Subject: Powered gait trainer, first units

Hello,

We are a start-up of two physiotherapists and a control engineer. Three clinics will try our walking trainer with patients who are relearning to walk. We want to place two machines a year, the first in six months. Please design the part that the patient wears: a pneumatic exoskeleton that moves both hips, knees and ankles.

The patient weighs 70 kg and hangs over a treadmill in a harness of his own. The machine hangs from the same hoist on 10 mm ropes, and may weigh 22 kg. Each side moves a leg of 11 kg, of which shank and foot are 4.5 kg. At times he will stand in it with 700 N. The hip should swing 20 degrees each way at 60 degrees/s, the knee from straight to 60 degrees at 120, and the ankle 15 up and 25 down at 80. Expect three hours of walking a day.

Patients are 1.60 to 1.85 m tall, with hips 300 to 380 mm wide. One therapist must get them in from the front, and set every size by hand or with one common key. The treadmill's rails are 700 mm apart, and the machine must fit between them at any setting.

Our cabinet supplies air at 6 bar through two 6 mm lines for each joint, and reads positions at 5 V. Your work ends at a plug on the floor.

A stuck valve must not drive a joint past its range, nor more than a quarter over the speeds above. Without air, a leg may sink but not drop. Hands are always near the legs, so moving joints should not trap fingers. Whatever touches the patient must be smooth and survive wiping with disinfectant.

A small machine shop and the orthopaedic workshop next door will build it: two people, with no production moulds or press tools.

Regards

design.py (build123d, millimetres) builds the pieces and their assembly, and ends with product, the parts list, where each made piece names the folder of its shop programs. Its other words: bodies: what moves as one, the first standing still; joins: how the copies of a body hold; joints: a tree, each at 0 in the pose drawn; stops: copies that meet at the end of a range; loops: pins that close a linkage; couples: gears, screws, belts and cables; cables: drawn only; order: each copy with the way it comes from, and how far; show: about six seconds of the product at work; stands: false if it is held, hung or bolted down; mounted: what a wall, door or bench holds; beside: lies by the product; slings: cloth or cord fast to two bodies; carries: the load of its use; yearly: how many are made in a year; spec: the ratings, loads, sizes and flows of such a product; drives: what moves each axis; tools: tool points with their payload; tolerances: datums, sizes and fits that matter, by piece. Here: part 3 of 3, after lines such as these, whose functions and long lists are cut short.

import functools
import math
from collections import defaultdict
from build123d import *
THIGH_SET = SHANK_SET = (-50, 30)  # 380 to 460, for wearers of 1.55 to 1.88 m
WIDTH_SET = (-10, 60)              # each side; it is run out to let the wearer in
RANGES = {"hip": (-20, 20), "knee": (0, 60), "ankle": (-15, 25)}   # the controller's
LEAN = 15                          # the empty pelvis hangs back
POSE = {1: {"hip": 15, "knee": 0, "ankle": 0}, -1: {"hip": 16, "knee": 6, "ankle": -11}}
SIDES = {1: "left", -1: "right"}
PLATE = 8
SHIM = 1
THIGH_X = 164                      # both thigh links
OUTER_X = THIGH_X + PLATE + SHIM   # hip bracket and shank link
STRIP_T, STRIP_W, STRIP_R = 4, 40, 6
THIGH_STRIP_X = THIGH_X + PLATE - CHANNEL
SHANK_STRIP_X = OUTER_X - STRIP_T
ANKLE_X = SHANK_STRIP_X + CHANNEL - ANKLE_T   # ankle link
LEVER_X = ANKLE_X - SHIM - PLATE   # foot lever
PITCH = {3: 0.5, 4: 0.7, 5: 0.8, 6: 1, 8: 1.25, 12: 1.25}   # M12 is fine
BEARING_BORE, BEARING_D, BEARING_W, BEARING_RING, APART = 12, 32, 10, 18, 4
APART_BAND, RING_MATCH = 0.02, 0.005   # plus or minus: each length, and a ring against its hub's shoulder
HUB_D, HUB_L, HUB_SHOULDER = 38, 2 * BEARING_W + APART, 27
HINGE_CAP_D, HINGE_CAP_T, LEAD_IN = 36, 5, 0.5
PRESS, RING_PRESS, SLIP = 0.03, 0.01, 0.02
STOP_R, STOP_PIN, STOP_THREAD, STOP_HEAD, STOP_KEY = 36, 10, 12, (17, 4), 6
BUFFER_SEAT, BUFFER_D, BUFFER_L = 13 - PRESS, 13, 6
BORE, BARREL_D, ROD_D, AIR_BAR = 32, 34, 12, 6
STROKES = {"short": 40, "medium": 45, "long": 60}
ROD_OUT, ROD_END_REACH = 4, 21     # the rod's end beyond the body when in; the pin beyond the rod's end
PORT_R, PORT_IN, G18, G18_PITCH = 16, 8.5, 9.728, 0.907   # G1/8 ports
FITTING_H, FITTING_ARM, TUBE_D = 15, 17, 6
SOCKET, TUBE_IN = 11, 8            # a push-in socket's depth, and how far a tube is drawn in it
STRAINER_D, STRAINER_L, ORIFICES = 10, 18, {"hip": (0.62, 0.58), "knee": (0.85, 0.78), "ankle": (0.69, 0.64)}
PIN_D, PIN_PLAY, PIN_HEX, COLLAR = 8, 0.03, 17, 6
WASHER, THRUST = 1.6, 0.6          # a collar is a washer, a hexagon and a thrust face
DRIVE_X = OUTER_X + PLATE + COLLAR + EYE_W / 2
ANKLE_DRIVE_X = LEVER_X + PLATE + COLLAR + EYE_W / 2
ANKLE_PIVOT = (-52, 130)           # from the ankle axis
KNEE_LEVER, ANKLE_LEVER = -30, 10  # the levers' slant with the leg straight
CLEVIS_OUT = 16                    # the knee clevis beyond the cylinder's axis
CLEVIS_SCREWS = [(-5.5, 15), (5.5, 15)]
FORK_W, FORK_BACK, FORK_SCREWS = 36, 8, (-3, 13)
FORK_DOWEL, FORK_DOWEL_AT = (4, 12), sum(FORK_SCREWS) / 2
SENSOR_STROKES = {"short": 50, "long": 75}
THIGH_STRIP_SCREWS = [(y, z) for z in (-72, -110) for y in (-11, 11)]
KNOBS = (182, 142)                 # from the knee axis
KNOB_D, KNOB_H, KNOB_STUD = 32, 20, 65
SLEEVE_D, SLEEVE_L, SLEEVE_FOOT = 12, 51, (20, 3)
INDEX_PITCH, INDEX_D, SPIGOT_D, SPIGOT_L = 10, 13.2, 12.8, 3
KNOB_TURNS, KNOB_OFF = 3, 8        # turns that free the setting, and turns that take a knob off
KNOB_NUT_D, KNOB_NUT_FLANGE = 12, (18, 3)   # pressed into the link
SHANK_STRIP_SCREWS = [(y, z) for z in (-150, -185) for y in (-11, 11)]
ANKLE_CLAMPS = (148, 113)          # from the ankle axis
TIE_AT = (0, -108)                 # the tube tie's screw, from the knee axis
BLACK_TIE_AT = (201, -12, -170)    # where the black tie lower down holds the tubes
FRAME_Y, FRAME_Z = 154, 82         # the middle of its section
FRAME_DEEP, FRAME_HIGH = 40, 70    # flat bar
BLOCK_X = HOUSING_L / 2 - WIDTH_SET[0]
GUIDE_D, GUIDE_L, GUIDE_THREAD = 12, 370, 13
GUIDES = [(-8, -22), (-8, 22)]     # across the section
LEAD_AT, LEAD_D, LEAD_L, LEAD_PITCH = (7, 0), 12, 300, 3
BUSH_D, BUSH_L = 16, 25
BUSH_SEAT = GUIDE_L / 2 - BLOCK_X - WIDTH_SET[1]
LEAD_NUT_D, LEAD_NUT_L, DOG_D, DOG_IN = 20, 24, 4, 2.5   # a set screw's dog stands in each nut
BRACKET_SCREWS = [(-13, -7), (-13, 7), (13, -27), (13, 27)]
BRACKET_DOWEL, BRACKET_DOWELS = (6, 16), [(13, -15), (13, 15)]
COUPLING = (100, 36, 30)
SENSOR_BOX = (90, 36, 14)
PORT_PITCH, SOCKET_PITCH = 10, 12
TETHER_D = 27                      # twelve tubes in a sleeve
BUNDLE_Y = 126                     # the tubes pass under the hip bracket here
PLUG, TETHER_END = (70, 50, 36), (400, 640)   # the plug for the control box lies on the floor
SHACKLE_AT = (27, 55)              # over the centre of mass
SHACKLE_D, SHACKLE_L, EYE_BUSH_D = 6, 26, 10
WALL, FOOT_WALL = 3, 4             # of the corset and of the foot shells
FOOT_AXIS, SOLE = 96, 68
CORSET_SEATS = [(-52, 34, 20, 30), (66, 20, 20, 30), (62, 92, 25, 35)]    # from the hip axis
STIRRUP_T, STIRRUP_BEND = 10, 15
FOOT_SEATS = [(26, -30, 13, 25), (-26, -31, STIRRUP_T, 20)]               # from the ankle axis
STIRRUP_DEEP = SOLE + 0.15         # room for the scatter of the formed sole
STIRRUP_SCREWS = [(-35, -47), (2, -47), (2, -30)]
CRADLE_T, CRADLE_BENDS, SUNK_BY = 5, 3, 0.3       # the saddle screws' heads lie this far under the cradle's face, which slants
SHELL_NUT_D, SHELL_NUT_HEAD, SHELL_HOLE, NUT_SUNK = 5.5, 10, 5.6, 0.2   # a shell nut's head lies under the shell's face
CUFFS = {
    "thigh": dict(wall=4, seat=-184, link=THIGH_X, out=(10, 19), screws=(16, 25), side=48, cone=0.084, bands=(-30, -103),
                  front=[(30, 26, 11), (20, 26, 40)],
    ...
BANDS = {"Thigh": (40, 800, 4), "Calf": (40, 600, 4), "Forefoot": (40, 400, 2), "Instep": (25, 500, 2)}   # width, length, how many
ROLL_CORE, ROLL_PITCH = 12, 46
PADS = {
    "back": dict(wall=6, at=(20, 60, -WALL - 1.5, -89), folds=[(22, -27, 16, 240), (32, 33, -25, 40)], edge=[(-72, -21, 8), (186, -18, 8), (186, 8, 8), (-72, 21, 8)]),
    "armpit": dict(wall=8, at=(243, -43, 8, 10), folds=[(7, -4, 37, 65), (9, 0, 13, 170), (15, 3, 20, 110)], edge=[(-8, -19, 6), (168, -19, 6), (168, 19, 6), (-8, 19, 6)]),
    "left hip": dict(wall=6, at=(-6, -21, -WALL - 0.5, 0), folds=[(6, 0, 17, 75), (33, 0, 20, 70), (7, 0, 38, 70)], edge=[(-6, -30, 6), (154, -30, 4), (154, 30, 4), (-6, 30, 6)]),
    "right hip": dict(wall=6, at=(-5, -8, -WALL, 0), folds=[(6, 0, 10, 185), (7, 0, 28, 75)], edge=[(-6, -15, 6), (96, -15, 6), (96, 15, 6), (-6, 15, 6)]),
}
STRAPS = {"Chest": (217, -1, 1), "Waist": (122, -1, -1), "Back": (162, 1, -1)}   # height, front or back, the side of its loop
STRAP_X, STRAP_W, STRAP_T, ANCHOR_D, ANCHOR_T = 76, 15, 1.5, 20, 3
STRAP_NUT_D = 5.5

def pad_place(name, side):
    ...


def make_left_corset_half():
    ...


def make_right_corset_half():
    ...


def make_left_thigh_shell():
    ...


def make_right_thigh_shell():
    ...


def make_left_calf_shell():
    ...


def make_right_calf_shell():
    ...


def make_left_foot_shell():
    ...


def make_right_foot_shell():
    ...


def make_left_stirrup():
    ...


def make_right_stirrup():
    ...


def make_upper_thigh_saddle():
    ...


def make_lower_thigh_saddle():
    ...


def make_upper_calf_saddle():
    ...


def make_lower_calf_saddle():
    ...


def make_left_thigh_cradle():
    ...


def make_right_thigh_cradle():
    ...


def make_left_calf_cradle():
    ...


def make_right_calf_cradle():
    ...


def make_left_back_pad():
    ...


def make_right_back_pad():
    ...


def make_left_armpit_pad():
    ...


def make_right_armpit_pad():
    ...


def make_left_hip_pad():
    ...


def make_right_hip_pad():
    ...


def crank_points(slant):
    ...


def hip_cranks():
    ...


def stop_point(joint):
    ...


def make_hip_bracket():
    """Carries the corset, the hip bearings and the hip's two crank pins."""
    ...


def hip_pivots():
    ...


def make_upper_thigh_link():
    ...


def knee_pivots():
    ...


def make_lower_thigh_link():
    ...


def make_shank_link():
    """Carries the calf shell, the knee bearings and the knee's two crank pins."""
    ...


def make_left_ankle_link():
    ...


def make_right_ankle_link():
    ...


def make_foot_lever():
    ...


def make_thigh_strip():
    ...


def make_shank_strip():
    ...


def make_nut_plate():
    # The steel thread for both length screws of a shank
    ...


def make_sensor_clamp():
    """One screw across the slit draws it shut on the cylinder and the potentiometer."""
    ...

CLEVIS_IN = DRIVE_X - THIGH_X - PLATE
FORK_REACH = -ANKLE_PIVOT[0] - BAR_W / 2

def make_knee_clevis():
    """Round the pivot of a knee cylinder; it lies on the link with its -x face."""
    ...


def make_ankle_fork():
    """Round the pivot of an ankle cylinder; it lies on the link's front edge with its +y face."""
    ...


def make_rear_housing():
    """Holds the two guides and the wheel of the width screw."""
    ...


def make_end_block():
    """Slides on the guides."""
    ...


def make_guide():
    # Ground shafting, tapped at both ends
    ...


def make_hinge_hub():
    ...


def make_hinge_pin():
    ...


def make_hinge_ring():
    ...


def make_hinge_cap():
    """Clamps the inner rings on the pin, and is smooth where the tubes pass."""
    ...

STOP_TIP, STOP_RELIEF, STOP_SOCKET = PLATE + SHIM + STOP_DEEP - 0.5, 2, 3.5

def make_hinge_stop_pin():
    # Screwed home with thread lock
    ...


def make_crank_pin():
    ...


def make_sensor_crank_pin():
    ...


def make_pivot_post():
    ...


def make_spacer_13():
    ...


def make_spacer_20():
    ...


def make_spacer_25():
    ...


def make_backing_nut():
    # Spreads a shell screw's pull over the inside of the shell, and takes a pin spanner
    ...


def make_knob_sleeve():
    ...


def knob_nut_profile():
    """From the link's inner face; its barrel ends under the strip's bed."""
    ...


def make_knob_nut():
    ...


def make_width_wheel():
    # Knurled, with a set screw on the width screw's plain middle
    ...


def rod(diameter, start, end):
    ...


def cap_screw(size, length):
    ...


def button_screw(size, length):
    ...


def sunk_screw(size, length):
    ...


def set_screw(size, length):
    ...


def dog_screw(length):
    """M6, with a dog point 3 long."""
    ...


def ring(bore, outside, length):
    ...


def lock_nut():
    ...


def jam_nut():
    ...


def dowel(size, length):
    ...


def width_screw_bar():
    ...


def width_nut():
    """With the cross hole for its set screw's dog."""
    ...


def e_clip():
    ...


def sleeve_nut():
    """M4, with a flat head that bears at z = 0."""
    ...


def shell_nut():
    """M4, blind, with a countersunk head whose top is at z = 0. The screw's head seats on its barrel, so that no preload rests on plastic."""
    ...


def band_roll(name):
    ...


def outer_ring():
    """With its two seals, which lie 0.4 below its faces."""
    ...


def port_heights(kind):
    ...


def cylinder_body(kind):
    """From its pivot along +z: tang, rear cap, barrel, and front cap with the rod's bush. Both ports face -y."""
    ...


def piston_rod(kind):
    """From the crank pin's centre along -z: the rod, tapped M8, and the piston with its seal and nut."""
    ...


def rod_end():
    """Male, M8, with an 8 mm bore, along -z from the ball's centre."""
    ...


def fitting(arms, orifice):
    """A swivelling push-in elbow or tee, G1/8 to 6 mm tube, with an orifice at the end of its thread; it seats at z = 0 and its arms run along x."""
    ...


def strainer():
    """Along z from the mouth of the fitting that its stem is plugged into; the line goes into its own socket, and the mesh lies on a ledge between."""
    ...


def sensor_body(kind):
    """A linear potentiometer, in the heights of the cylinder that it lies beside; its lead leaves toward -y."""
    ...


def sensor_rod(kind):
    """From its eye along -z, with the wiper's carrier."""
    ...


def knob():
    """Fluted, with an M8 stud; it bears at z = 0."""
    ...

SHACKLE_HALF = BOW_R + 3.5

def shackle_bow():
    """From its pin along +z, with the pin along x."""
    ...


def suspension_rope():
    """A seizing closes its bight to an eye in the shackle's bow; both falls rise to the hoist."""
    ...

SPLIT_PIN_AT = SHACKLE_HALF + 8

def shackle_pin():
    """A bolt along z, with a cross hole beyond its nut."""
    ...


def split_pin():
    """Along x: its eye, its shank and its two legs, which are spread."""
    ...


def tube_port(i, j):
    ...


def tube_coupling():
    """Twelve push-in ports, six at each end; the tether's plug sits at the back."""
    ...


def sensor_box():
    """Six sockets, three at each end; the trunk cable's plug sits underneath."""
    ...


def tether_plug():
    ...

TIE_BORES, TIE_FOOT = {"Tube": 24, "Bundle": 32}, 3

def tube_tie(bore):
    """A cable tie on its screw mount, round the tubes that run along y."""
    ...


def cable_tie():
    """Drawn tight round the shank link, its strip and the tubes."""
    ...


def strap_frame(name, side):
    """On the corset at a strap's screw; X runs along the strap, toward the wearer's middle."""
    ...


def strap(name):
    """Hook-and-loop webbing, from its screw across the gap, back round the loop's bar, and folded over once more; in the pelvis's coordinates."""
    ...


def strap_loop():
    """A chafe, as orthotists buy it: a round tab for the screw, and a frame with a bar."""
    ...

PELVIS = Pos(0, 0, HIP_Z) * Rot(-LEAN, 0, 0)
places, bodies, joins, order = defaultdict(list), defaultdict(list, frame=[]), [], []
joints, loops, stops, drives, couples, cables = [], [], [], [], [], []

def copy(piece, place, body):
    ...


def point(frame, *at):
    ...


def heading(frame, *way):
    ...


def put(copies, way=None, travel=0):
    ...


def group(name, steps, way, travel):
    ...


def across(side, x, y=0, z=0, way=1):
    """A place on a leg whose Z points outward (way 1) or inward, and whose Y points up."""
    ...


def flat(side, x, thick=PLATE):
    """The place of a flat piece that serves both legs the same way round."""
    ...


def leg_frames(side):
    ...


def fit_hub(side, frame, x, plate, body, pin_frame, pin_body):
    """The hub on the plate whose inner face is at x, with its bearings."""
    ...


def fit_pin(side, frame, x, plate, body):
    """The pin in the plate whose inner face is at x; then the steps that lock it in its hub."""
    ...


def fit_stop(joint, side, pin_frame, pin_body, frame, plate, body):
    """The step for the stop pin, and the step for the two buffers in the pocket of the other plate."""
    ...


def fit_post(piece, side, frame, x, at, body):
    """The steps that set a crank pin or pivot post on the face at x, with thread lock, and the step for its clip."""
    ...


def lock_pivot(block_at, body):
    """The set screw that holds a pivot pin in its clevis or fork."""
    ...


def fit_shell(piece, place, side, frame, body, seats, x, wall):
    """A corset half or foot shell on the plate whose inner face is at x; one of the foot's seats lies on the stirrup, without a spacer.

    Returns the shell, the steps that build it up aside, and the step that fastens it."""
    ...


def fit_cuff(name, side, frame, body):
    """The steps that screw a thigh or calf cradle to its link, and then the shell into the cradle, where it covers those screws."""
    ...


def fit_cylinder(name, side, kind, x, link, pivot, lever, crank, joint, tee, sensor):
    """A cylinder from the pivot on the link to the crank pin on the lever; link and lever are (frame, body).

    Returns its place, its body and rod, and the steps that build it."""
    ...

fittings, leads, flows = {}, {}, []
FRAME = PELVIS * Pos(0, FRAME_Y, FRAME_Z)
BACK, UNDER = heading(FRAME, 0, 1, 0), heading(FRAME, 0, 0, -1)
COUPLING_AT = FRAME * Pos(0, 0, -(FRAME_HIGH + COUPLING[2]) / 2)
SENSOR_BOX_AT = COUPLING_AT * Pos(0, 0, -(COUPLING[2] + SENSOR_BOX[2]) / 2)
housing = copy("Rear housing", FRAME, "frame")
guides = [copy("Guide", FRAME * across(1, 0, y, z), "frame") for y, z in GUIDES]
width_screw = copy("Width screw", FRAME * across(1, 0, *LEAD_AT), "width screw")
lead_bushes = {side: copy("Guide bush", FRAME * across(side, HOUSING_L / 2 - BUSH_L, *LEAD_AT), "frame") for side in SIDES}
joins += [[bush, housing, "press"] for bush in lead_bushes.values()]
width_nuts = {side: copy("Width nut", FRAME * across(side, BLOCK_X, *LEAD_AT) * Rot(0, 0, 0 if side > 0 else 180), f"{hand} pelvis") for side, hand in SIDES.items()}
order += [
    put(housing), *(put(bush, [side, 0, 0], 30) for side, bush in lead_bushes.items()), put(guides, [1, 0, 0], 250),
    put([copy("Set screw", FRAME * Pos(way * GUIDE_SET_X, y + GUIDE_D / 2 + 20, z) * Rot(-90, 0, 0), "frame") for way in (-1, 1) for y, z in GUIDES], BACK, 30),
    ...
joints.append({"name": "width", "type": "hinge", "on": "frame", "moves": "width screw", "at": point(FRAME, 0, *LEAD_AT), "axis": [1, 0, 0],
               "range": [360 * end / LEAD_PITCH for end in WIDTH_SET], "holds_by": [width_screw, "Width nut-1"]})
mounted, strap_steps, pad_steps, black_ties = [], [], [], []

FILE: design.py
for side, hand in SIDES.items():
    out, inward = [side, 0, 0], [-side, 0, 0]
    THIGH_AT, KNEE_AT, SHANK_AT, ANKLE_AT, FOOT_AT = leg_frames(side)
    hip, upper, lower, shank, ankle, foot = (f"{hand} {part}" for part in ("pelvis", "upper thigh", "lower thigh", "upper shank", "lower shank", "foot"))

    block_at = FRAME * Pos(side * BLOCK_X, 0, 0) * Rot(0, 0 if side > 0 else 180, 0)
    block = copy("End block", block_at, hip)
    bushes = [[copy("Guide bush", FRAME * across(side, BLOCK_X + x, y, z), hip) for y, z in GUIDES] for x in (0, BUSH_SEAT - BUSH_L)]
    dowels = [copy("Bracket dowel", FRAME * across(side, OUTER_X + PLATE - BRACKET_DOWEL[1], y, z), hip) for y, z in BRACKET_DOWELS]
    joins += [[pressed, block, "press"] for pressed in (*bushes[0], *bushes[1], *dowels)]
    nut_screw = copy("Nut set screw", block_at * Pos(LEAD_NUT_L / 2, LEAD_AT[0], LEAD_NUT_D / 2 - DOG_IN + 25), hip)
    washers = [copy("Guide washer", FRAME * across(side, GUIDE_L / 2, y, z), "frame") for y, z in GUIDES]
    order += group(f"{hand} end block", [put(block), put(bushes[0], inward, 30), put(bushes[1], out, 90), put(dowels, out, 15)], out, 130) + [put(nut_screw, heading(block_at, 0, 0, 1), 30)]
    order += [put(washers, out, 30), put([copy("Guide screw, thread lock", FRAME * across(side, GUIDE_L / 2 + 1.6, y, z), "frame") for y, z in GUIDES], out, 40)]
    joints.append({"name": f"{hand} width", "type": "slide", "on": "frame", "moves": hip, "at": point(FRAME, side * BLOCK_X, *GUIDES[0]), "axis": out, "range": list(WIDTH_SET)})
    couples.append({"follows": f"{hand} width", "drive": "width", "ratio": LEAD_PITCH / 360, "between": [width_nuts[side], width_screw], "unit": True})
    stops += [{"joint": f"{hand} width", "at": WIDTH_SET[0], "between": [block, housing]}, {"joint": f"{hand} width", "at": WIDTH_SET[1], "between": [bushes[1][0], washers[0]]}]

    bracket = copy("Hip bracket", PELVIS * flat(side, OUTER_X), hip)
    upper_link = copy("Upper thigh link", THIGH_AT * across(side, THIGH_X), upper)
    lower_link = copy("Lower thigh link", KNEE_AT * across(side, THIGH_X), lower)
    shank_link = copy("Shank link", SHANK_AT * flat(side, OUTER_X), shank)
    ankle_link_copy = copy(f"{hand.capitalize()} ankle link", ANKLE_AT * across(side, ANKLE_X), ankle)
    lever = copy("Foot lever", FOOT_AT * flat(side, LEVER_X), foot)

    hip_stop, hip_buffers = fit_stop("hip", side, PELVIS, hip, THIGH_AT, upper_link, upper)
    knee_stop, knee_buffers = fit_stop("knee", side, SHANK_AT, shank, KNEE_AT, lower_link, lower)
    ankle_stop, ankle_buffers = fit_stop("ankle", side, FOOT_AT, foot, ANKLE_AT, ankle_link_copy, ankle)

    hip_pins = [fit_post(piece, side, PELVIS, OUTER_X + PLATE, at, hip) for piece, at in zip(("Crank pin", "Sensor crank pin"), hip_cranks())]
    eye_bush = copy("Eye bush", PELVIS * across(side, OUTER_X, *SHACKLE_AT), hip)
    joins.append([eye_bush, bracket, "press"])
    order += group(f"{hand} hip bracket", [put(bracket), put(eye_bush, out, 15), *fit_hub(side, PELVIS, OUTER_X, bracket, hip, THIGH_AT, upper), *hip_pins[0][0], *hip_pins[1][0], hip_stop], out, 30)
    order.append(put([copy("Bracket screw, thread lock", FRAME * across(side, OUTER_X + PLATE, y, z), hip) for y, z in BRACKET_SCREWS], out, 30))
    tie_at = PELVIS * Location(Plane((side * (OUTER_X + PLATE / 2), BUNDLE_Y, FRAME_Z - FRAME_HIGH / 2), x_dir=(0, side, 0), z_dir=(0, 0, -1)))
    order += [put(copy("Bundle tie", tie_at * Pos(0, -8, 0), hip), UNDER, 15), put(copy("Tie screw", tie_at * Pos(0, 0, TIE_FOOT), hip), UNDER, 15)]
    hung = PELVIS * Pos(side * (OUTER_X + PLATE / 2), *SHACKLE_AT) * Rot(LEAN, 0, 0) * Rot(0, 0, 0 if side > 0 else 180)
    shackle = copy("Shackle", hung, hip)
    mounted.append(copy("Suspension rope", hung, hip))
    joins.append([mounted[-1], shackle, "linked"])
    bolt_at = hung * across(1, 0)
    order += [put(shackle, heading(hung, 0, 0, 1), 40), put(copy("Shackle pin", bolt_at, hip), inward, 40), put(copy("Shackle nut", bolt_at * Pos(0, 0, SHACKLE_HALF), hip), out, 15),
              put(copy("Split pin", bolt_at * Pos(0, 0, SPLIT_PIN_AT), hip)) | {"in_place": "opened"}]

    pin_steps, lock_steps = fit_pin(side, THIGH_AT, THIGH_X, upper_link, upper)
    posts = [fit_post("Pivot post", side, THIGH_AT, THIGH_X + PLATE, at, upper) for at in hip_pivots()]
    thigh_strip = copy("Thigh strip", THIGH_AT * across(side, THIGH_STRIP_X), upper)
    strip_screws = [copy("Strip screw, thread lock", THIGH_AT * across(side, THIGH_STRIP_X + STRIP_T, y, z), upper) for y, z in THIGH_STRIP_SCREWS]
    order += group(f"{hand} upper thigh", [put(upper_link), *pin_steps, hip_buffers, *posts[0][0], *posts[1][0], put(thigh_strip, out, 10), put(strip_screws, out, 15)], inward, 60) + lock_steps

    pin_steps, knee_lock = fit_pin(side, KNEE_AT, THIGH_X, lower_link, lower)
    knob_nuts = [copy("Knob nut", KNEE_AT * across(side, THIGH_X, 0, z), lower) for z in KNOBS]
    joins += [[nut, lower_link, "press"] for nut in knob_nuts]
    knee_steps = [put(lower_link), *pin_steps, knee_buffers, put(knob_nuts, inward, 15), *fit_cuff("thigh", side, THIGH_AT, lower)]
    knob_names, sleeves, knobs, knob_steps = [f"{hand} {which} knob" for which in ("upper", "lower")], [], [], []
    for name, z in zip(knob_names, KNOBS):
        seat = KNEE_AT * across(side, THIGH_STRIP_X + STRIP_T, 0, z)
        sleeves.append(copy("Knob sleeve", seat, name))
        knobs.append(copy("Thigh knob", seat * Pos(0, 0, SLEEVE_L), name))
        joins.append([sleeves[-1], knobs[-1], "glue"])
        knob_steps += group(name, [put(knobs[-1]), put(sleeves[-1], inward, 70)], out, 80)

    knee_cranks = [fit_post(piece, side, SHANK_AT, OUTER_X + PLATE, at, shank) for piece, at in zip(("Crank pin", "Sensor crank pin"), crank_points(KNEE_LEVER))]
    shank_strip = copy("Shank strip", SHANK_AT * flat(side, SHANK_STRIP_X, STRIP_T), shank)
    strip_screws = [copy("Strip screw, thread lock", SHANK_AT * across(side, SHANK_STRIP_X, y, z, -1), shank) for y, z in SHANK_STRIP_SCREWS]
    tie = copy("Tube tie", SHANK_AT * across(side, OUTER_X + PLATE, TIE_AT[0], TIE_AT[1] - 8), shank)
    tie_screw = copy("Tie screw", SHANK_AT * across(side, OUTER_X + PLATE + TIE_FOOT, *TIE_AT), shank)
    knee_steps += group(f"{hand} upper shank", [put(shank_link), *fit_hub(side, SHANK_AT, OUTER_X, shank_link, shank, KNEE_AT, lower), *knee_cranks[0][0], *knee_cranks[1][0], knee_stop,
                                                put(shank_strip, inward, 10), put(strip_screws, inward, 15), *fit_cuff("calf", side, SHANK_AT, shank),
                                                put(tie, out, 10), put(tie_screw, out, 15)], out, 220) + knee_lock
    pairs = {"hip": [], "knee": [], "ankle": []}
    for k, end in enumerate(("front", "rear")):
        pivot_at = knee_pivots()[k]
        _, pair, steps = fit_cylinder(f"{hand} knee {end}", side, "long", DRIVE_X, (KNEE_AT, lower), pivot_at, (SHANK_AT, shank), crank_points(KNEE_LEVER)[k], "knee", True, k)
        clevis_at = KNEE_AT * Pos(side * DRIVE_X, *pivot_at) * Rot(0, 0, 0 if side > 0 else 180)
        clevis, pivot = copy("Knee clevis", clevis_at, lower), copy("Clevis pin", clevis_at * across(1, -CLEVIS_IN - PLATE), lower)
        knee_steps += group(f"{hand} knee {end} cylinder", steps + [put(clevis, heading(KNEE_AT, 0, 0, 1), 30), put(pivot, out, 50), lock_pivot(clevis_at, lower)], out, 90)
        knee_steps += [put([copy("Clevis screw, thread lock", clevis_at * across(1, CLEVIS_OUT, y, z), lower) for y, z in CLEVIS_SCREWS], out, 55), knee_cranks[k][1]]
        pairs["knee"].append(pair)
    # The knee is built on the bench, and slides up the thigh strip.
    order += group(f"{hand} knee", knee_steps, heading(KNEE_AT, 0, 0, -1), 200) + knob_steps

    black_ties.append(copy("Cable tie", SHANK_AT * Pos(0, 0, BLACK_TIE_AT[2]) * Rot(0, 0 if side > 0 else 180, 0), shank))
    joins.append([black_ties[-1], shank_link, "tie"])

    fork_at = ANKLE_AT * Pos(side * ANKLE_DRIVE_X, *ANKLE_PIVOT)
    fork = copy("Ankle fork", fork_at, ankle)
    fork_screws = [copy("Fork screw, thread lock", fork_at * Pos(0, FORK_REACH - FORK_BACK, z) * Rot(90, 0, 0), ankle) for z in FORK_SCREWS]
    forward, down = heading(ANKLE_AT, 0, -1, 0), heading(ANKLE_AT, 0, 0, -1)
    fork_dowel = copy("Fork dowel", fork_at * Pos(0, FORK_REACH + FORK_DOWEL[1] / 2, FORK_DOWEL_AT) * Rot(90, 0, 0), ankle)
    joins.append([fork_dowel, ankle_link_copy, "press"])
    nut_plate = copy("Nut plate", ANKLE_AT * across(side, ANKLE_X, 0, sum(ANKLE_CLAMPS) / 2), ankle)
    order += group(f"{hand} lower shank", [put(ankle_link_copy), *fit_hub(side, ANKLE_AT, ANKLE_X, ankle_link_copy, ankle, FOOT_AT, foot), ankle_buffers, put(nut_plate, inward, 15),
                                           put(fork_dowel, forward, 15), put(fork, forward, 20), put(fork_screws, forward, 50)], down, 120)
    clamp_washers = [copy("Length washer", ANKLE_AT * across(side, OUTER_X, 0, z), ankle) for z in ANKLE_CLAMPS]
    clamp_screws = [copy("Length screw", ANKLE_AT * across(side, OUTER_X + 1.6, 0, z), ankle) for z in ANKLE_CLAMPS]
    order += [put(clamp_washers, out, 10), put(clamp_screws, out, 20)]

    def hinge(joint, on, moves, frame):
        joints.append({"name": f"{hand} {joint}", "type": "hinge", "on": on, "moves": moves, "at": point(frame, side * OUTER_X, 0, 0), "axis": [1, 0, 0],
                       "range": [end - POSE[side][joint] for end in RANGES[joint]]})

    def length_slide(part, on, moves, frame, travel, clamps, held, **more):
        joints.append({"name": f"{hand} {part} length", "type": "slide", "on": on, "moves": moves, "at": point(frame, side * OUTER_X, 0, 150), "axis": heading(frame, 0, 0, -1),
                       "range": list(travel), "holds_by": held, **more})
        stops.extend({"joint": f"{hand} {part} length", "at": at, "between": [clamp, held[1]]} for at, clamp in zip(travel, clamps))
    hinge("hip", hip, upper, THIGH_AT)
    past = (INDEX_D - 8) / 2   # a stud meets the slot's end this far past the last setting
    length_slide("thigh", upper, lower, KNEE_AT, (THIGH_SET[0] - past, THIGH_SET[1] + past), knobs, [sleeves[0], thigh_strip], after=dict.fromkeys(knob_names, 360 * KNOB_TURNS))
    joints += [{"name": name, "type": "screw", "on": lower, "moves": name, "at": point(KNEE_AT, side * THIGH_X, 0, z), "axis": out, "pitch": PITCH[8], "range": [0, 360 * KNOB_OFF],
                "comes_out": True} for name, z in zip(knob_names, KNOBS)]
    hinge("knee", lower, shank, KNEE_AT)
    length_slide("shank", shank, ankle, ANKLE_AT, SHANK_SET, clamp_screws, [clamp_washers[0], shank_strip])
    hinge("ankle", ankle, foot, ANKLE_AT)

    ankle_crank = crank_points(ANKLE_LEVER)[0]
    _, ankle_pair, steps = fit_cylinder(f"{hand} ankle", side, "short", ANKLE_DRIVE_X, (ANKLE_AT, ankle), ANKLE_PIVOT, (FOOT_AT, foot), ankle_crank, "ankle", False, True)
    pivot = copy("Pivot pin", fork_at * across(side, -FORK_W / 2), ankle)
    order += group(f"{hand} ankle cylinder", steps, forward, 60) + [put(pivot, out, 45), lock_pivot(fork_at, ankle)]
    pin_steps, lock_steps = fit_pin(side, FOOT_AT, LEVER_X, lever, foot)
    crank_steps, clip_step = fit_post("Sensor crank pin", side, FOOT_AT, LEVER_X + PLATE, ankle_crank, foot)
    sole_at = Pos(side * FOOT_AXIS, 0, -SOLE)
    stirrup_steps = [put(copy(f"{hand.capitalize()} stirrup", FOOT_AT * Pos(side * FOOT_AXIS, 0, -STIRRUP_DEEP), foot), inward, 20),
                     put([copy("Stirrup screw, thread lock", FOOT_AT * across(side, LEVER_X - STIRRUP_T, y, z, -1), foot) for y, z in STIRRUP_SCREWS], inward, 15)]
    _, shell_steps, screw_step = fit_shell(f"{hand.capitalize()} foot shell", sole_at, side, FOOT_AT, foot, FOOT_SEATS, LEVER_X, FOOT_WALL)
    order += group(f"{hand} foot", [put(lever), *pin_steps, *crank_steps, ankle_stop, *stirrup_steps, *group(f"{hand} foot shell", shell_steps, inward, 30), screw_step], inward, 62)
    order += lock_steps + [clip_step]

    pairs["ankle"].append(ankle_pair)
    for k, end in enumerate(("front", "rear")):
        _, pair, steps = fit_cylinder(f"{hand} hip {end}", side, "medium", DRIVE_X, (THIGH_AT, upper), hip_pivots()[k], (PELVIS, hip), hip_cranks()[k], "hip", True, k)
        order += group(f"{hand} hip {end} cylinder", steps, out, 70) + [hip_pins[k][1], posts[k][1]]
        pairs["hip"].append(pair)
    # At 6 bar a cylinder pushes 483 N and pulls 415 N, on an arm of 50 mm, at the hip of 52. Rated is the least over the range, less 5% for friction; peak is at the full arm.
    # The ankle's peak is toes down; it lifts them with 21 N m
    for joint, rated, peak, speed in (("hip", 41.5, 46.5, 60), ("knee", 37, 45, 120), ("ankle", 17, 24, 80)):
        drives.append({"joint": f"{hand} {joint}", "by": pairs[joint][0], "rated": rated, "peak": peak, "speed": speed, "brake": False})

    corset, shell_steps, screw_step = fit_shell(f"{hand.capitalize()} corset half", Pos(), side, PELVIS, hip, CORSET_SEATS, OUTER_X, WALL)
    for name, (_, _, loop_side) in STRAPS.items():
        seat = PELVIS * Location(strap_frame(name, side))
        off = heading(seat, 0, 0, 1)
        from_above = {"path": [[-40 * v for v in off], [200 * v for v in heading(PELVIS, 0, 0, 1)]]}
        fastened = [put(copy("Strap nut", seat * Pos(0, 0, -WALL), hip)) | from_above, put(copy("Strap screw", seat * Pos(0, 0, ANCHOR_T), hip), off, 30)]
        if side == loop_side:
            shell_steps += [put(copy("Strap loop", seat, hip), off, 20), *fastened]
        else:
            strap_steps += [put(copy(f"{name} strap", PELVIS, hip)) | {"in_place": "threaded"}, put(copy("Strap washer", seat * Pos(0, 0, STRAP_T), hip), off, 20), *fastened]
    for name, way in (("back", heading(PELVIS, -side, -1, 0)), ("armpit", out), ("hip", inward)):
        pad_copy = copy(f"{hand.capitalize()} {name} pad", PELVIS * pad_place(name if name in PADS else f"{hand} {name}", side), hip)
        joins.append([pad_copy, corset, "glue"])
        pad_steps.append(put(pad_copy, way, 40))
    order += group(f"{hand} corset half", shell_steps, inward, 20) + [screw_step]
order += strap_steps + pad_steps + [put(rope) | {"in_place": "threaded"} for rope in mounted] + [put(tie) | {"in_place": "tied"} for tie in black_ties]

# ---------------------------------------------------------------- tubes and leads
# The control box stands apart. It holds the 24 V supply, 24 on/off valves, 12 pressure sensors, the controller and the stop buttons' relay, which vents all lines.
# Air, 6 bar: box, black tether, multi-coupling, then six 6 x 4 lines to each leg. Each line has a fill and an exhaust valve.
#   Hip and knee: one line through its strainer to the upper tee of each cylinder, and from there across to the lower elbow of the other.
#   Ankle: one line through its strainer to each elbow. Both lines of a joint are filled to 3 bar, through the soft-start valve, before it moves.
# 5 V, 6 mA: box, blue trunk cable, sensor box, then a three-core lead to each potentiometer; the wipers go to six analogue inputs.
BLUE, ORANGE, TUBE_GAP = "#2f86d2 plastic", "#c8641e plastic", 6.5
HIP_LOOP = {1: 34, -1: 0}   # how far the slack at each hip hangs outward
SERVICE_LOOP = (81, 192, 238, 30)   # x, from and to y, radius: the slack behind the corset that the longest settings use up
# Below the black tie the ankle's two lines and its lead bow forward: at the longest shank each has about 20 of slack left
ANKLE_LOOP = {1: 217, -1: 202}     # how far out the lead bows
SHANK_BOWS = [(-15, -116, 160, -0.05, -0.25, -1), (-24, -111, 204, -0.15, -0.1, -1)]   # the lines, with x from there
KNEE_LOOP = {1: (250, 22, 55), -1: (242, -4, -55)}   # the slack of the knee's lead: how far out and back it hangs, and how far above the knee it turns
OVER_KNEE = OUTER_X + HUB_L + HINGE_CAP_T + 5   # the ankle's lines cross the knee on its axis, clear of the cap, so that they keep their length
CROSSINGS = [("hip", "upper thigh", [(237, -38, -107, 0.4, 1.1, 0.3)], [(199, -14, -103, 1, -1, -0.15), (225, -58, -99, -0.2, -1.2, -0.3)]),
             ("knee", "lower thigh", [(225, -41, 108, 0.5, 1, 0)], [(197, -2, 113, 0.8, -1, -0.5), (219, -59, 116, 0, -1.1, -0.6)])]


def mouth(name, end, way=1, leaving=False):
    """The tube's end in an arm of a cylinder's upper (1) or lower (2) fitting, or in the strainer on that arm."""
    at, fed = fittings[name][end]
    return [fittings[name][0], point(at, way * (FITTING_ARM + STRAINER_L * (fed and way > 0) - TUBE_IN), 0, FITTING_H), heading(at, way if leaving else -way, 0, 0)]


def lay(diameter, finish, *through):
    cables.append({"d": diameter, "finish": finish, "through": list(through)})


for side, hand in SIDES.items():
    THIGH_AT, KNEE_AT, SHANK_AT, ANKLE_AT, _ = leg_frames(side)
    frames = {"pelvis": PELVIS, "upper thigh": THIGH_AT, "lower thigh": KNEE_AT, "upper shank": SHANK_AT, "lower shank": ANKLE_AT}

    def via(part, x, y, z, *way):
        return [f"{hand} {part}", point(frames[part], side * x, y, z), heading(frames[part], side * way[0], *way[1:])]

    def round_the_back(a, z):
        """The service loop and the tie under the hip bracket, a across the bundle."""
        x, near, far, r = SERVICE_LOOP
        return [via("pelvis", x - a, near + a / 2, z, 0, 1, 0), via("pelvis", x - a, far, z, 0, 1, 0), via("pelvis", x + r, far + r + a, z, 1, 0, 0), via("pelvis", x + 2 * r + a, far, z, 0, -1, 0),
                via("pelvis", x + 2 * r + a, near, z, 0, -1, 0), via("pelvis", OUTER_X - 2, BUNDLE_Y + a, z, 1, -0.25, 0)]

    def to_hip(i, j):
        """From the coupling round the rear frame and over the hip, in the bundle's place i across and j up."""
        a, b, loop = (i - 1) * TUBE_GAP, (j - 0.5) * TUBE_GAP, HIP_LOOP[side]
        return [["frame", point(COUPLING_AT, side * (COUPLING[0] / 2 - 8), *tube_port(i, j)), out], *round_the_back(a, 30 + b),
                via("pelvis", 208 + loop + a, 98 + a / 2, 22 + b, 0.2 - loop / 170, -1, 0.25), via("pelvis", 207 + loop / 2 + a, 28, 42 + b, -loop / 90, -1, 0)]

    def lead_to_hip(i):
        a, loop = (i - 1) * 4.5, HIP_LOOP[side]
        return [["frame", point(SENSOR_BOX_AT, side * (SENSOR_BOX[0] / 2 + 8), (i - 1) * SOCKET_PITCH, 0), out], *round_the_back(a, 20),
                via("pelvis", 208 + loop + a, 98 + a / 2, 12, 0.2 - loop / 170, -1, 0.25), via("pelvis", 212 + loop / 2 + a, 32, 32, -loop / 90, -1, 0)]

    def down_the_shank(y, dx, dy):
        """Over the knee at y, then through both ties, dx and dy off their middles."""
        tie_x, (black_x, black_y, black_z) = OUTER_X + PLATE + TIE_FOOT + TIE_BORES["Tube"] / 2, BLACK_TIE_AT
        return [via("lower thigh", OVER_KNEE + 2, y, 40, -0.05, 0, -1), via("upper shank", OVER_KNEE, y, -35, -0.05, 0, -1), via("upper shank", tie_x + dx, dy, TIE_AT[1] - 8, 0, 0, -1),
                via("upper shank", black_x + dx, black_y + dy, black_z, 0, -0.2, -1)]

    def gland(joint):
        body, at = leads[side, joint]
        return [body, point(at, 0, 0, 0), heading(at, 0, 1, 0)]
    out, down = [side, 0, 0], (0, 0, -1)
    lay(TUBE_D, BLUE, *to_hip(0, 1), via("upper thigh", 206, -52, 22, 0, -1, -0.7), mouth(f"{hand} hip front", 1))
    lay(TUBE_D, BLUE, *to_hip(0, 0)[:-1], via("pelvis", 207, 44, 24, 0.05, -1, -0.6), mouth(f"{hand} hip rear", 1))
    for j, end in enumerate(("rear", "front")):
        y = -15 - j * TUBE_GAP
        thigh_run = lambda i: [*to_hip(i, j), via("upper thigh", 207 + i * TUBE_GAP, y, -5, *down), via("upper thigh", 207 + i * TUBE_GAP, y, -120, *down)]
        lay(TUBE_D, BLUE, *thigh_run(1), via("lower thigh", 206, -62 if j else 3, 238, 0, -0.45 if j else 0.55, -1), mouth(f"{hand} knee {end}", 1))
        bow = via("lower shank", ANKLE_LOOP[side] + SHANK_BOWS[j][0], *SHANK_BOWS[j][1:])
        lay(TUBE_D, BLUE, *thigh_run(2), via("lower thigh", 218 + 4 * j, y - 2, 150, *down), *down_the_shank((1 - 2 * j) * TUBE_GAP, -3.5 * j, 3.5 - 5.5 * j), bow, mouth(f"{hand} ankle", 2 - j))
    for joint, part, backward, forward in CROSSINGS:
        lay(TUBE_D, BLUE, mouth(f"{hand} {joint} front", 1, -1, True), *(via(part, *at) for at in backward), mouth(f"{hand} {joint} rear", 2))
        lay(TUBE_D, BLUE, mouth(f"{hand} {joint} rear", 1, -1, True), *(via(part, *at) for at in forward), mouth(f"{hand} {joint} front", 2))
    lay(3, ORANGE, *lead_to_hip(0), via("upper thigh", 214, 6, -10, *down), via("upper thigh", 222, 8, -95, *down), gland("hip"))
    far_x, far_y, low = KNEE_LOOP[side]
    lay(3, ORANGE, *lead_to_hip(1), via("upper thigh", 214, -3, -10, *down), via("upper thigh", 216, 8, -170, *down), via("lower thigh", 218, 18, 185, 0.1, 0, -1),
        via("lower thigh", 218, far_y, low + 30, *down), via("lower thigh", (218 + far_x) / 2, far_y, low, 1, 0, 0), via("lower thigh", far_x, far_y, low + 30, 0, 0, 1),
        via("lower thigh", 230, 22, 135, -0.3, -0.1, 1), gland("knee"))
    lay(5, BLUE, *lead_to_hip(2), via("upper thigh", 220, -8, -10, *down), via("upper thigh", 220, -8, -120, *down), via("lower thigh", 209, -13, 150, *down),
        *down_the_shank(0, 3.5, -2), via("lower shank", ANKLE_LOOP[side], -106, 176, -0.1, -0.35, -1), gland("ankle"))
PLUG_AT = Pos(*TETHER_END, PLUG[2] / 2)
order.append(put(copy("Tether plug", PLUG_AT, "frame"), [0, 0, 1], 50))
rolls = [copy(f"{name} band", Pos(TETHER_END[0] + PLUG[0] + k % 4 * ROLL_PITCH, TETHER_END[1] - k // 4 * ROLL_PITCH, 0), "frame")
         for k, name in enumerate(name for name, (_, _, count) in BANDS.items() for _ in range(count))]
order.append(put(rolls, [0, 0, 1], 50))
lay(TETHER_D, "black rubber", ["frame", point(COUPLING_AT, 0, COUPLING[1] / 2 + 24, 0), BACK], ["frame", [-125, 365, 880], [-0.1, 0.3, -1]], ["frame", [10, 520, 440], [0.5, 0.2, -1]],
    ["frame", point(PLUG_AT, -PLUG[0] / 2, -9, 0), [1, 0, 0]])
lay(7, BLUE, ["frame", point(SENSOR_BOX_AT, 0, 0, -SENSOR_BOX[2] / 2 - 12), UNDER], ["frame", [25, 330, 640], [0, 0.5, -1]], ["frame", [0, 600, 160], [0, 0.4, -1]],
    ["frame", point(PLUG_AT, -PLUG[0] / 2, 17, 0), [1, 0, 0]])

if __name__ == "__main__":
    def copies(piece, shape):
        return [place * shape for place in places[piece]]

    assembly = Compound(children=[
        *copies("Rear housing", make_rear_housing()),  # Rear housing
        *copies("Guide", make_guide()),  # Guide
        *copies("Width wheel", make_width_wheel()),  # Width wheel
        *copies("End block", make_end_block()),  # End block
        *copies("Hip bracket", make_hip_bracket()),  # Hip bracket
        *copies("Upper thigh link", make_upper_thigh_link()),  # Upper thigh link
        *copies("Thigh strip", make_thigh_strip()),  # Thigh strip
        *copies("Lower thigh link", make_lower_thigh_link()),  # Lower thigh link
        *copies("Nut plate", make_nut_plate()),  # Nut plate
        *copies("Knob sleeve", make_knob_sleeve()),  # Knob sleeve
        *copies("Knob nut", make_knob_nut()),  # Knob nut
        *copies("Shank link", make_shank_link()),  # Shank link
        *copies("Shank strip", make_shank_strip()),  # Shank strip
        *copies("Left ankle link", make_left_ankle_link()),  # Left ankle link
        *copies("Right ankle link", make_right_ankle_link()),  # Right ankle link
        *copies("Foot lever", make_foot_lever()),  # Foot lever
        *copies("Hinge hub", make_hinge_hub()),  # Hinge hub
        *copies("Hinge pin", make_hinge_pin()),  # Hinge pin
        *copies("Hinge ring", make_hinge_ring()),  # Hinge ring
        *copies("Hinge cap", make_hinge_cap()),  # Hinge cap
        *copies("Hinge stop pin", make_hinge_stop_pin()),  # Hinge stop pin
        *copies("Crank pin", make_crank_pin()),  # Crank pin
        *copies("Sensor crank pin", make_sensor_crank_pin()),  # Sensor crank pin
        *copies("Pivot post", make_pivot_post()),  # Pivot post
        *copies("Knee clevis", make_knee_clevis()),  # Knee clevis
        *copies("Ankle fork", make_ankle_fork()),  # Ankle fork
        *copies("Sensor clamp", make_sensor_clamp()),  # Sensor clamp
        *copies("Backing nut", make_backing_nut()),  # Backing nut
        *copies("Left corset half", make_left_corset_half()),  # Left corset half
        *copies("Right corset half", make_right_corset_half()),  # Right corset half
        *copies("Left back pad", make_left_back_pad()),  # Left back pad
        *copies("Right back pad", make_right_back_pad()),  # Right back pad
        *copies("Left armpit pad", make_left_armpit_pad()),  # Left armpit pad
        *copies("Right armpit pad", make_right_armpit_pad()),  # Right armpit pad
        *copies("Left hip pad", make_left_hip_pad()),  # Left hip pad
        *copies("Right hip pad", make_right_hip_pad()),  # Right hip pad
        *copies("Left thigh shell", make_left_thigh_shell()),  # Left thigh shell
        *copies("Right thigh shell", make_right_thigh_shell()),  # Right thigh shell
        *copies("Left calf shell", make_left_calf_shell()),  # Left calf shell
        *copies("Right calf shell", make_right_calf_shell()),  # Right calf shell
        *copies("Left foot shell", make_left_foot_shell()),  # Left foot shell
        *copies("Right foot shell", make_right_foot_shell()),  # Right foot shell
        *copies("Left stirrup", make_left_stirrup()),  # Left stirrup
        *copies("Right stirrup", make_right_stirrup()),  # Right stirrup
        *copies("Upper thigh saddle", make_upper_thigh_saddle()),  # Upper thigh saddle

        *copies("Lower thigh saddle", make_lower_thigh_saddle()),  # Lower thigh saddle
        *copies("Upper calf saddle", make_upper_calf_saddle()),  # Upper calf saddle
        *copies("Lower calf saddle", make_lower_calf_saddle()),  # Lower calf saddle
        *copies("Left thigh cradle", make_left_thigh_cradle()),  # Left thigh cradle
        *copies("Right thigh cradle", make_right_thigh_cradle()),  # Right thigh cradle
        *copies("Left calf cradle", make_left_calf_cradle()),  # Left calf cradle
        *copies("Right calf cradle", make_right_calf_cradle()),  # Right calf cradle
        *copies("Spacer 13 mm", make_spacer_13()),  # Spacer 13 mm
        *copies("Spacer 20 mm", make_spacer_20()),  # Spacer 20 mm
        *copies("Spacer 25 mm", make_spacer_25()),  # Spacer 25 mm
        *copies("Short cylinder", cylinder_body("short")),  # Short cylinder
        *copies("Short piston rod", piston_rod("short")),  # Short piston rod
        *copies("Medium cylinder", cylinder_body("medium")),  # Medium cylinder
        *copies("Medium piston rod", piston_rod("medium")),  # Medium piston rod
        *copies("Long cylinder", cylinder_body("long")),  # Long cylinder
        *copies("Long piston rod", piston_rod("long")),  # Long piston rod
        *copies("Short potentiometer", sensor_body("short")),  # Short potentiometer
        *copies("Short potentiometer rod", sensor_rod("short")),  # Short potentiometer rod
        *copies("Long potentiometer", sensor_body("long")),  # Long potentiometer
        *copies("Long potentiometer rod", sensor_rod("long")),  # Long potentiometer rod
        *copies("Rod end", rod_end()),  # Rod end
        *copies("Jam nut", jam_nut()),  # Jam nut
        *copies("Elbow 0.62 mm", fitting([1], 0.62)),  # Elbow 0.62 mm
        *copies("Elbow 0.78 mm", fitting([1], 0.78)),  # Elbow 0.78 mm
        *copies("Elbow 0.69 mm", fitting([1], 0.69)),  # Elbow 0.69 mm
        *copies("Elbow 0.64 mm", fitting([1], 0.64)),  # Elbow 0.64 mm
        *copies("Tee 0.58 mm", fitting([1, -1], 0.58)),  # Tee 0.58 mm
        *copies("Tee 0.85 mm", fitting([1, -1], 0.85)),  # Tee 0.85 mm
        *copies("Strainer", strainer()),  # Strainer
        *copies("Pivot pin", dowel(PIN_D, FORK_W)),  # Pivot pin
        *copies("Clevis pin", dowel(PIN_D, PLATE + CLEVIS_IN + CLEVIS_OUT)),  # Clevis pin
        *copies("Fork dowel", dowel(*FORK_DOWEL)),  # Fork dowel
        *copies("Bracket dowel", dowel(*BRACKET_DOWEL)),  # Bracket dowel
        *copies("Pin washer", ring(8.4, 16, WASHER)),  # Pin washer
        *copies("Pivot set screw", set_screw(4, 6)),  # Pivot set screw
        *copies("Pin clip", e_clip()),  # Pin clip
        *copies("Hinge bearing inner ring", ring(BEARING_BORE, BEARING_RING, BEARING_W)),  # Hinge bearing inner ring
        *copies("Hinge bearing outer ring", outer_ring()),  # Hinge bearing outer ring
        *copies("Hinge shim", ring(BEARING_BORE + 0.1, BEARING_RING, SHIM)),  # Hinge shim
        *copies("Cap screw, thread lock", sunk_screw(6, 16)),  # Cap screw, thread lock
        *copies("Hinge stop buffer", rod(BUFFER_D, (0, 0, 0), (0, 0, BUFFER_L))),  # Hinge stop buffer
        *copies("Thigh knob", knob()),  # Thigh knob
        *copies("Width screw", width_screw_bar()),  # Width screw
        *copies("Width nut", width_nut()),  # Width nut
        *copies("Guide bush", ring(GUIDE_D + 0.04, BUSH_D + PRESS, BUSH_L)),  # Guide bush
        *copies("Guide washer", ring(6.4, 18, 1.6)),  # Guide washer
        *copies("Tube coupling", tube_coupling()),  # Tube coupling
        *copies("Sensor box", sensor_box()),  # Sensor box
        *copies("Tether plug", tether_plug()),  # Tether plug
        *copies("Tube tie", tube_tie(TIE_BORES["Tube"])),  # Tube tie
        *copies("Bundle tie", tube_tie(TIE_BORES["Bundle"])),  # Bundle tie
        *copies("Cable tie", cable_tie()),  # Cable tie
        *copies("Shackle", shackle_bow()),  # Shackle
        *copies("Shackle pin", shackle_pin()),  # Shackle pin
        *copies("Shackle nut", lock_nut()),  # Shackle nut
        *copies("Split pin", split_pin()),  # Split pin
        *copies("Eye bush", ring(SHACKLE_D + 0.1, EYE_BUSH_D + PRESS, PLATE)),  # Eye bush
        *copies("Chest strap", strap("Chest")),  # Chest strap
        *copies("Waist strap", strap("Waist")),  # Waist strap
        *copies("Back strap", strap("Back")),  # Back strap
        *copies("Strap loop", strap_loop()),  # Strap loop
        *copies("Strap washer", ring(STRAP_NUT_D + 0.2, ANCHOR_D, ANCHOR_T - STRAP_T)),  # Strap washer
        *copies("Strap nut", sleeve_nut()),  # Strap nut
        *copies("Strap screw", button_screw(4, 6)),  # Strap screw
        *copies("Suspension rope", suspension_rope()),  # Suspension rope
        *copies("Hub screw, thread lock", cap_screw(4, 12)),  # Hub screw, thread lock
        *copies("Bracket screw, thread lock", cap_screw(5, 20)),  # Bracket screw, thread lock
        *copies("Clevis screw, thread lock", cap_screw(5, 45)),  # Clevis screw, thread lock
        *copies("Fork screw, thread lock", cap_screw(4, 16)),  # Fork screw, thread lock
        *copies("Clamp screw", cap_screw(3, 20)),  # Clamp screw
        *copies("Coupling screw", cap_screw(4, 50)),  # Coupling screw
        *copies("Length screw", cap_screw(8, 20)),  # Length screw
        *copies("Length washer", ring(8.4, 16, WASHER)),  # Length washer
        *copies("Guide screw, thread lock", button_screw(6, 12)),  # Guide screw, thread lock
        *copies("Strip screw, thread lock", button_screw(5, 12)),  # Strip screw, thread lock
        *copies("Stirrup screw, thread lock", sunk_screw(5, 16)),  # Stirrup screw, thread lock
        *copies("Tie screw", button_screw(4, 10)),  # Tie screw
        *copies("Set screw", set_screw(6, 20)),  # Set screw
        *copies("Nut set screw", dog_screw(25)),  # Nut set screw
        *copies("Wheel set screw", set_screw(5, 12)),  # Wheel set screw
        *copies("Shell screw 20 mm, nylon patch", button_screw(6, 20)),  # Shell screw 20 mm, nylon patch
        *copies("Shell screw 25 mm, nylon patch", button_screw(6, 25)),  # Shell screw 25 mm, nylon patch
        *copies("Shell screw 30 mm, nylon patch", button_screw(6, 30)),  # Shell screw 30 mm, nylon patch
        *copies("Shell screw 35 mm, nylon patch", button_screw(6, 35)),  # Shell screw 35 mm, nylon patch
        *copies("Sunk saddle screw 16 mm, nylon patch", sunk_screw(4, 16)),  # Sunk saddle screw 16 mm, nylon patch
        *copies("Sunk saddle screw 25 mm, nylon patch", sunk_screw(4, 25)),  # Sunk saddle screw 25 mm, nylon patch
        *copies("Sunk saddle screw 30 mm, nylon patch", sunk_screw(4, 30)),  # Sunk saddle screw 30 mm, nylon patch
        *copies("Shell nut", shell_nut()),  # Shell nut
        *copies("Cradle screw, nylon patch", button_screw(4, 6)),  # Cradle screw, nylon patch
        *copies("Thigh band", band_roll("Thigh")),  # Thigh band
        *copies("Calf band", band_roll("Calf")),  # Calf band
        *copies("Forefoot band", band_roll("Forefoot")),  # Forefoot band
        *copies("Instep band", band_roll("Instep")),  # Instep band
    ])


def made(name, material, finish, **more):
    return {name: {"folder": name.lower().replace(" ", "_"), "material": material, "finish": finish, **more}}


def bought(name, what, **more):
    return {name: {"bought": what, **more}}


def thread(size, start, end, male, pitch=None):
    return {"male": male, "d": size, "pitch": pitch or PITCH[size], "from": list(start), "to": list(end)}


ALUMINIUM, STAINLESS, PIN_STEEL = "aluminium 6061-T6", "stainless steel 303", "alloy steel 42CrMo4"
pieces = {}
for name in ("Hip bracket", "Upper thigh link", "Lower thigh link", "Shank link", "Left ankle link", "Right ankle link", "Foot lever", "Hinge hub", "Hinge cap", "Knee clevis", "Ankle fork",
             "Sensor clamp", "Width wheel", "Backing nut"):
    pieces |= made(name, ALUMINIUM, "aluminium")
for name in ("Rear housing", "End block"):
    pieces |= made(name, ALUMINIUM, "#e9e2cf paint")
pieces |= made("Hinge pin", PIN_STEEL, "nickel") | made("Hinge stop pin", PIN_STEEL, "nickel", threads=[thread(STOP_THREAD, (0, 0, -PLATE), (0, 0, -STOP_RELIEF), True)])
pieces |= made("Hinge ring", STAINLESS, "stainless steel") | made("Knob sleeve", STAINLESS, "stainless steel")
pieces |= made("Knob nut", STAINLESS, "stainless steel", threads=[thread(8, (0, 0, -KNOB_NUT_FLANGE[1]), (0, 0, knob_nut_profile()[-1][1]), False)])
for name in ("Crank pin", "Sensor crank pin", "Pivot post"):
    pieces |= made(name, PIN_STEEL, "nickel", threads=[thread(8, (0, 0, -PLATE), (0, 0, 0), True)])
pieces |= made("Guide", "hardened shaft steel", "steel") | made("Nut plate", "stainless steel 304", "stainless steel")
pieces |= made("Thigh strip", "spring steel", "blackened steel") | made("Shank strip", "spring steel", "blackened steel")
for name in ("Spacer 13 mm", "Spacer 20 mm", "Spacer 25 mm", "Upper thigh saddle", "Lower thigh saddle", "Upper calf saddle", "Lower calf saddle"):
    pieces |= made(name, ALUMINIUM, "white paint")
for hand in ("Left", "Right"):
    pieces |= made(f"{hand} stirrup", "aluminium 5052-H32", "aluminium")
    for name in CUFFS:
        pieces |= made(f"{hand} {name} cradle", "aluminium 5052-H32", "white paint")
    pieces |= made(f"{hand} corset half", "PETG", "#ecebe6 plastic")
    for name in ("thigh shell", "calf shell", "foot shell"):
        pieces |= made(f"{hand} {name}", "PP", "#ecebe6 plastic")
    for name in ("back", "armpit", "hip"):
        pieces |= made(f"{hand} {name} pad", "foam", "#d9ae6c foam")
for name, crank_holes, joint in (("Hip bracket", hip_cranks(), "hip"), ("Upper thigh link", hip_pivots(), None), ("Shank link", crank_points(KNEE_LEVER), "knee"),
                                 ("Foot lever", crank_points(ANKLE_LEVER)[:1], "ankle")):
    tapped_holes = [(8, at) for at in crank_holes] + ([(STOP_THREAD, stop_point(joint))] if joint else [])
    pieces[name]["threads"] = [thread(size, (*at, 0), (*at, PLATE), False) for size, at in tapped_holes]

for kind, body_grams, rod_grams in (("short", 190, 110), ("medium", 194, 114), ("long", 245, 135)):
    size, what = kind.capitalize(), f"double-acting air cylinder, 32 mm bore x {STROKES[kind]} mm stroke, 10 bar, rear pivot, low friction, cushioned at both ends"
    pieces |= bought(f"{size} cylinder", what, material="aluminium", finish="aluminium", grams=body_grams,
                     threads=[thread(G18, (0, -PORT_R, z), (0, 6.5 - PORT_R, z), False, G18_PITCH) for z in port_heights(kind)])
    pieces |= bought(f"{size} piston rod", what, material="steel", finish="chrome", grams=rod_grams, threads=[thread(8, (0, 0, -ROD_END_REACH), (0, 0, -ROD_END_REACH - 24), False)])
for kind, sensor_grams in (("short", 38), ("long", 46)):
    size, what = kind.capitalize(), f"linear potentiometer 5 kohm, {SENSOR_STROKES[kind]} mm, 5 V"
    pieces |= bought(f"{size} potentiometer", what, material="aluminium", finish="dark grey paint", grams=sensor_grams)
    pieces |= bought(f"{size} potentiometer rod", what, material="stainless steel", finish="stainless steel", grams=12)
for name, grams in (("inner", 13), ("outer", 24)):
    pieces |= bought(f"Hinge bearing {name} ring", "angular contact ball bearing 7201 B-2RS, 12 x 32 x 10, for pairing", material="bearing steel 100Cr6", finish="steel", grams=grams)
pieces |= bought("Hinge shim", "shim ring DIN 988 12 x 18 x 1", material="steel", finish="steel")
pieces |= bought("Hinge stop buffer", "ground silver steel 13 mm, cut to 6", material="steel", finish="steel")
for name, grams, sizes in (("Elbow", 16, (0.62, 0.78, 0.69, 0.64)), ("Tee", 20, (0.58, 0.85))):
    for size in sizes:
        pieces |= bought(f"{name} {size} mm", f"push-in swivel {name.lower()} G1/8 for 6 mm tube, with a {size} mm jet pressed into its thread", material="brass", finish="nickel", grams=grams,
                         threads=[thread(G18, (0, 0, 0), (0, 0, -5), True, G18_PITCH)])
pieces |= bought("Strainer", "plug-in strainer for 6 mm tube, 0.1 mm mesh, 10 bar", material="brass", finish="nickel", grams=7)
for name in STRAPS:
    pieces |= bought(f"{name} strap", f"hook-and-loop webbing 15 x 360 that grips on both faces, punched at one end, for the {name.lower()}", material="fabric", finish="black fabric", grams=4)
pieces |= bought("Strap loop", "chafe with loop for 15 mm webbing", material="PA6", finish="black plastic", grams=2)
pieces |= bought("Strap washer", "nylon washer 5.7 x 20 x 1.5", material="PA6", finish="black plastic", grams=0.5)
LEAD_SCREW = "lead screw Tr12x3, right and left hand, with bronze nuts"
pieces |= bought("Width screw", LEAD_SCREW, material="steel", finish="steel", grams=225) | bought("Width nut", LEAD_SCREW, material="bronze", finish="bronze", grams=46)
pieces |= bought("Nut set screw", "set screw with dog point ISO 4028 M6 x 25", material="steel", finish="zinc steel", grams=4, threads=[thread(6, (0, 0, 0), (0, 0, -22), True)])
pieces |= bought("Rod end", "rod end bearing, male M8, 8 mm bore", material="steel", finish="zinc steel", grams=33, threads=[thread(8, (0, 0, -17), (0, 0, -42), True)])
pieces |= bought("Thigh knob", f"fluted knob {KNOB_D} with stud M8 x {KNOB_STUD}", material="PA6", finish="black plastic", grams=40, threads=[thread(8, (0, 0, -35), (0, 0, -KNOB_STUD), True)])
pieces |= bought("Strap nut", "flat-head sleeve nut M4 x 5", material="brass", finish="nickel", threads=[thread(4, (0, 0, -0.5), (0, 0, WALL + 2), False)])
pieces |= bought("Shell nut", "countersunk sleeve nut M4 x 9, ribbed under its white head", material="brass", finish="white paint",
                 threads=[thread(4, (0, 0, NUT_SUNK - CUFFS["thigh"]["wall"] - CRADLE_T), (0, 0, -1.2), False)])
for name, (wide, long, _) in BANDS.items():
    pieces |= bought(f"{name} band", f"padded hook-and-loop band {wide} x {long}, with a loop at one end", material="fabric", finish="white fabric", grams=round(wide * long / 2000))
pieces |= bought("Suspension rope", "braided polyester rope 10 mm, doubled", material="fabric", finish="white fabric", grams=45)
pieces |= bought("Guide bush", "sintered bronze bush 12 x 16 x 25", material="bronze", finish="bronze", grams=15)
pieces |= bought("Guide washer", "wide washer ISO 7093 M6", material="steel", finish="zinc steel", grams=3)
pieces |= bought("Tube coupling", "pneumatic multi-coupling, 12 x 6 mm tube, 10 bar", material="aluminium", finish="aluminium", grams=240)
pieces |= bought("Sensor box", "passive sensor connector box, 6 x M8 sockets, M12 trunk plug", material="PBT-GF30", finish="black plastic", grams=70)
pieces |= bought("Tether plug", "hybrid plug, 12 x 6 mm tube and 8 contacts", material="PBT-GF30", finish="black plastic", grams=150)
for name in TIE_BORES:
    pieces |= bought(f"{name} tie", "cable tie with screw mount", material="PA6", finish="white plastic", grams=1.5)
pieces |= bought("Cable tie", "cable tie 200 x 5", material="PA6", finish="black plastic", grams=1.2)
pieces |= bought("Shackle", "bolt-type D shackle 6 mm, 250 kg", material="stainless steel", finish="stainless steel", grams=27)
pieces |= bought("Shackle pin", "shackle bolt 6 mm, drilled for a split pin", material="stainless steel", finish="stainless steel", grams=10,
                 threads=[thread(6, (0, 0, SHACKLE_HALF - 2), (0, 0, SPLIT_PIN_AT + 2.5), True)])
pieces |= bought("Split pin", "split pin ISO 1234 1.6 x 10", material="stainless steel", finish="stainless steel", grams=0.2)
pieces |= bought("Eye bush", "sintered bronze bush 6 x 10 x 8", material="bronze", finish="bronze", grams=3)
# Set screws, clamp screws and coupling screws go in with thread lock too.
for name, what in {
    "Jam nut": "ISO4035 M8", "Pivot pin": "ISO2338 8x36", "Clevis pin": "ISO2338 8x45", "Fork dowel": "ISO2338 4x12", "Bracket dowel": "ISO2338 6x16", "Pin clip": "DIN6799 6",
    "Pin washer": "ISO7089 M8", "Pivot set screw": "ISO4026 M4x6", "Strap screw": "ISO7380 M4x6", "Shackle nut": "ISO7040 M6", "Cap screw, thread lock": "ISO10642 M6x16",
    "Hub screw, thread lock": "ISO4762 M4x12", "Bracket screw, thread lock": "ISO4762 M5x20", "Clevis screw, thread lock": "ISO4762 M5x45", "Fork screw, thread lock": "ISO4762 M4x16", "Clamp screw": "ISO4762 M3x20",
    "Coupling screw": "ISO4762 M4x50", "Length screw": "ISO4762 M8x20", "Length washer": "ISO7089 M8", "Guide screw, thread lock": "ISO7380 M6x12", "Strip screw, thread lock": "ISO7380 M5x12",
    "Stirrup screw, thread lock": "ISO10642 M5x16", "Tie screw": "ISO7380 M4x10", "Set screw": "ISO4026 M6x20", "Wheel set screw": "ISO4026 M5x12",
    **{f"Shell screw {length} mm, nylon patch": f"ISO7380 M6x{length}" for length in (20, 25, 30, 35)},
    **{f"Sunk saddle screw {length} mm, nylon patch": f"ISO10642 M4x{length}" for c in CUFFS.values() for length in c["screws"]}, "Cradle screw, nylon patch": "ISO7380 M4x6",
}.items():
    pieces |= bought(name, what, finish="zinc steel")

# One leg's gait, as hip, knee and ankle angles; the other leg follows half a cycle later. It stays 2 degrees or more off every stop.
GAIT = [(-18, 5, 0), (-10, 15, -5), (8, 5, -12), (18, 35, 20), (-5, 56, 5), (-17, 30, -8)]


def stride(k):
    return {f"{hand} {joint}": angle - POSE[side][joint] for side, hand in SIDES.items() for joint, angle in zip(RANGES, GAIT[(k + (0 if side > 0 else 3)) % len(GAIT)])}


def held_apart(radius, start):
    """Two faces that the bearings lie against, from the first of them."""
    return {"datums": [[radius, 0, start]], "features": [{"at": [radius, 0, start + APART], "place": APART_BAND}]}


product = {
    "name": "Pneumatic gait rehabilitation exoskeleton",
    "yearly": 2,
    "pieces": pieces,
    "tolerances": {"Hinge hub": held_apart((HUB_SHOULDER + BEARING_D) / 4, BEARING_W), "Hinge ring": held_apart(BEARING_RING / 2 - 1, 0)},
    "bodies": dict(bodies),
    "joins": joins,
    "joints": joints,
    "loops": loops,
    "couples": couples,
    "stops": stops,
    "slings": [[f"{name} strap-1", "left pelvis", "right pelvis"] for name in STRAPS],
    "drives": drives,
    "tools": [{"on": f"{hand.capitalize()} foot shell-1", "at": point(leg_frames(side)[4], side * FOOT_AXIS, -30, FOOT_WALL - SOLE), "payload_kg": 4.5} for side, hand in SIDES.items()],   # a 70 kg wearer's shank and foot
    "carries": [{"on": ["Left foot shell-1", "Right foot shell-1"], "newtons": 700}],   # he may stand in it; in use a harness of his own carries his trunk
    "cables": cables,
    "order": order,
    "show": [{"move": stride(k + 2), "seconds": 0.85} for k in range(7)],
    "beside": rolls,
    "stands": False,
    "mounted": mounted,
    "spec": {
        "grams": 17000,
        "volts": 5,
        "flows": flows,
        "loads": [{"in": f"{size} cylinder-1", "bar": AIR_BAR} for size in ("Short", "Medium", "Long")],
    },
}
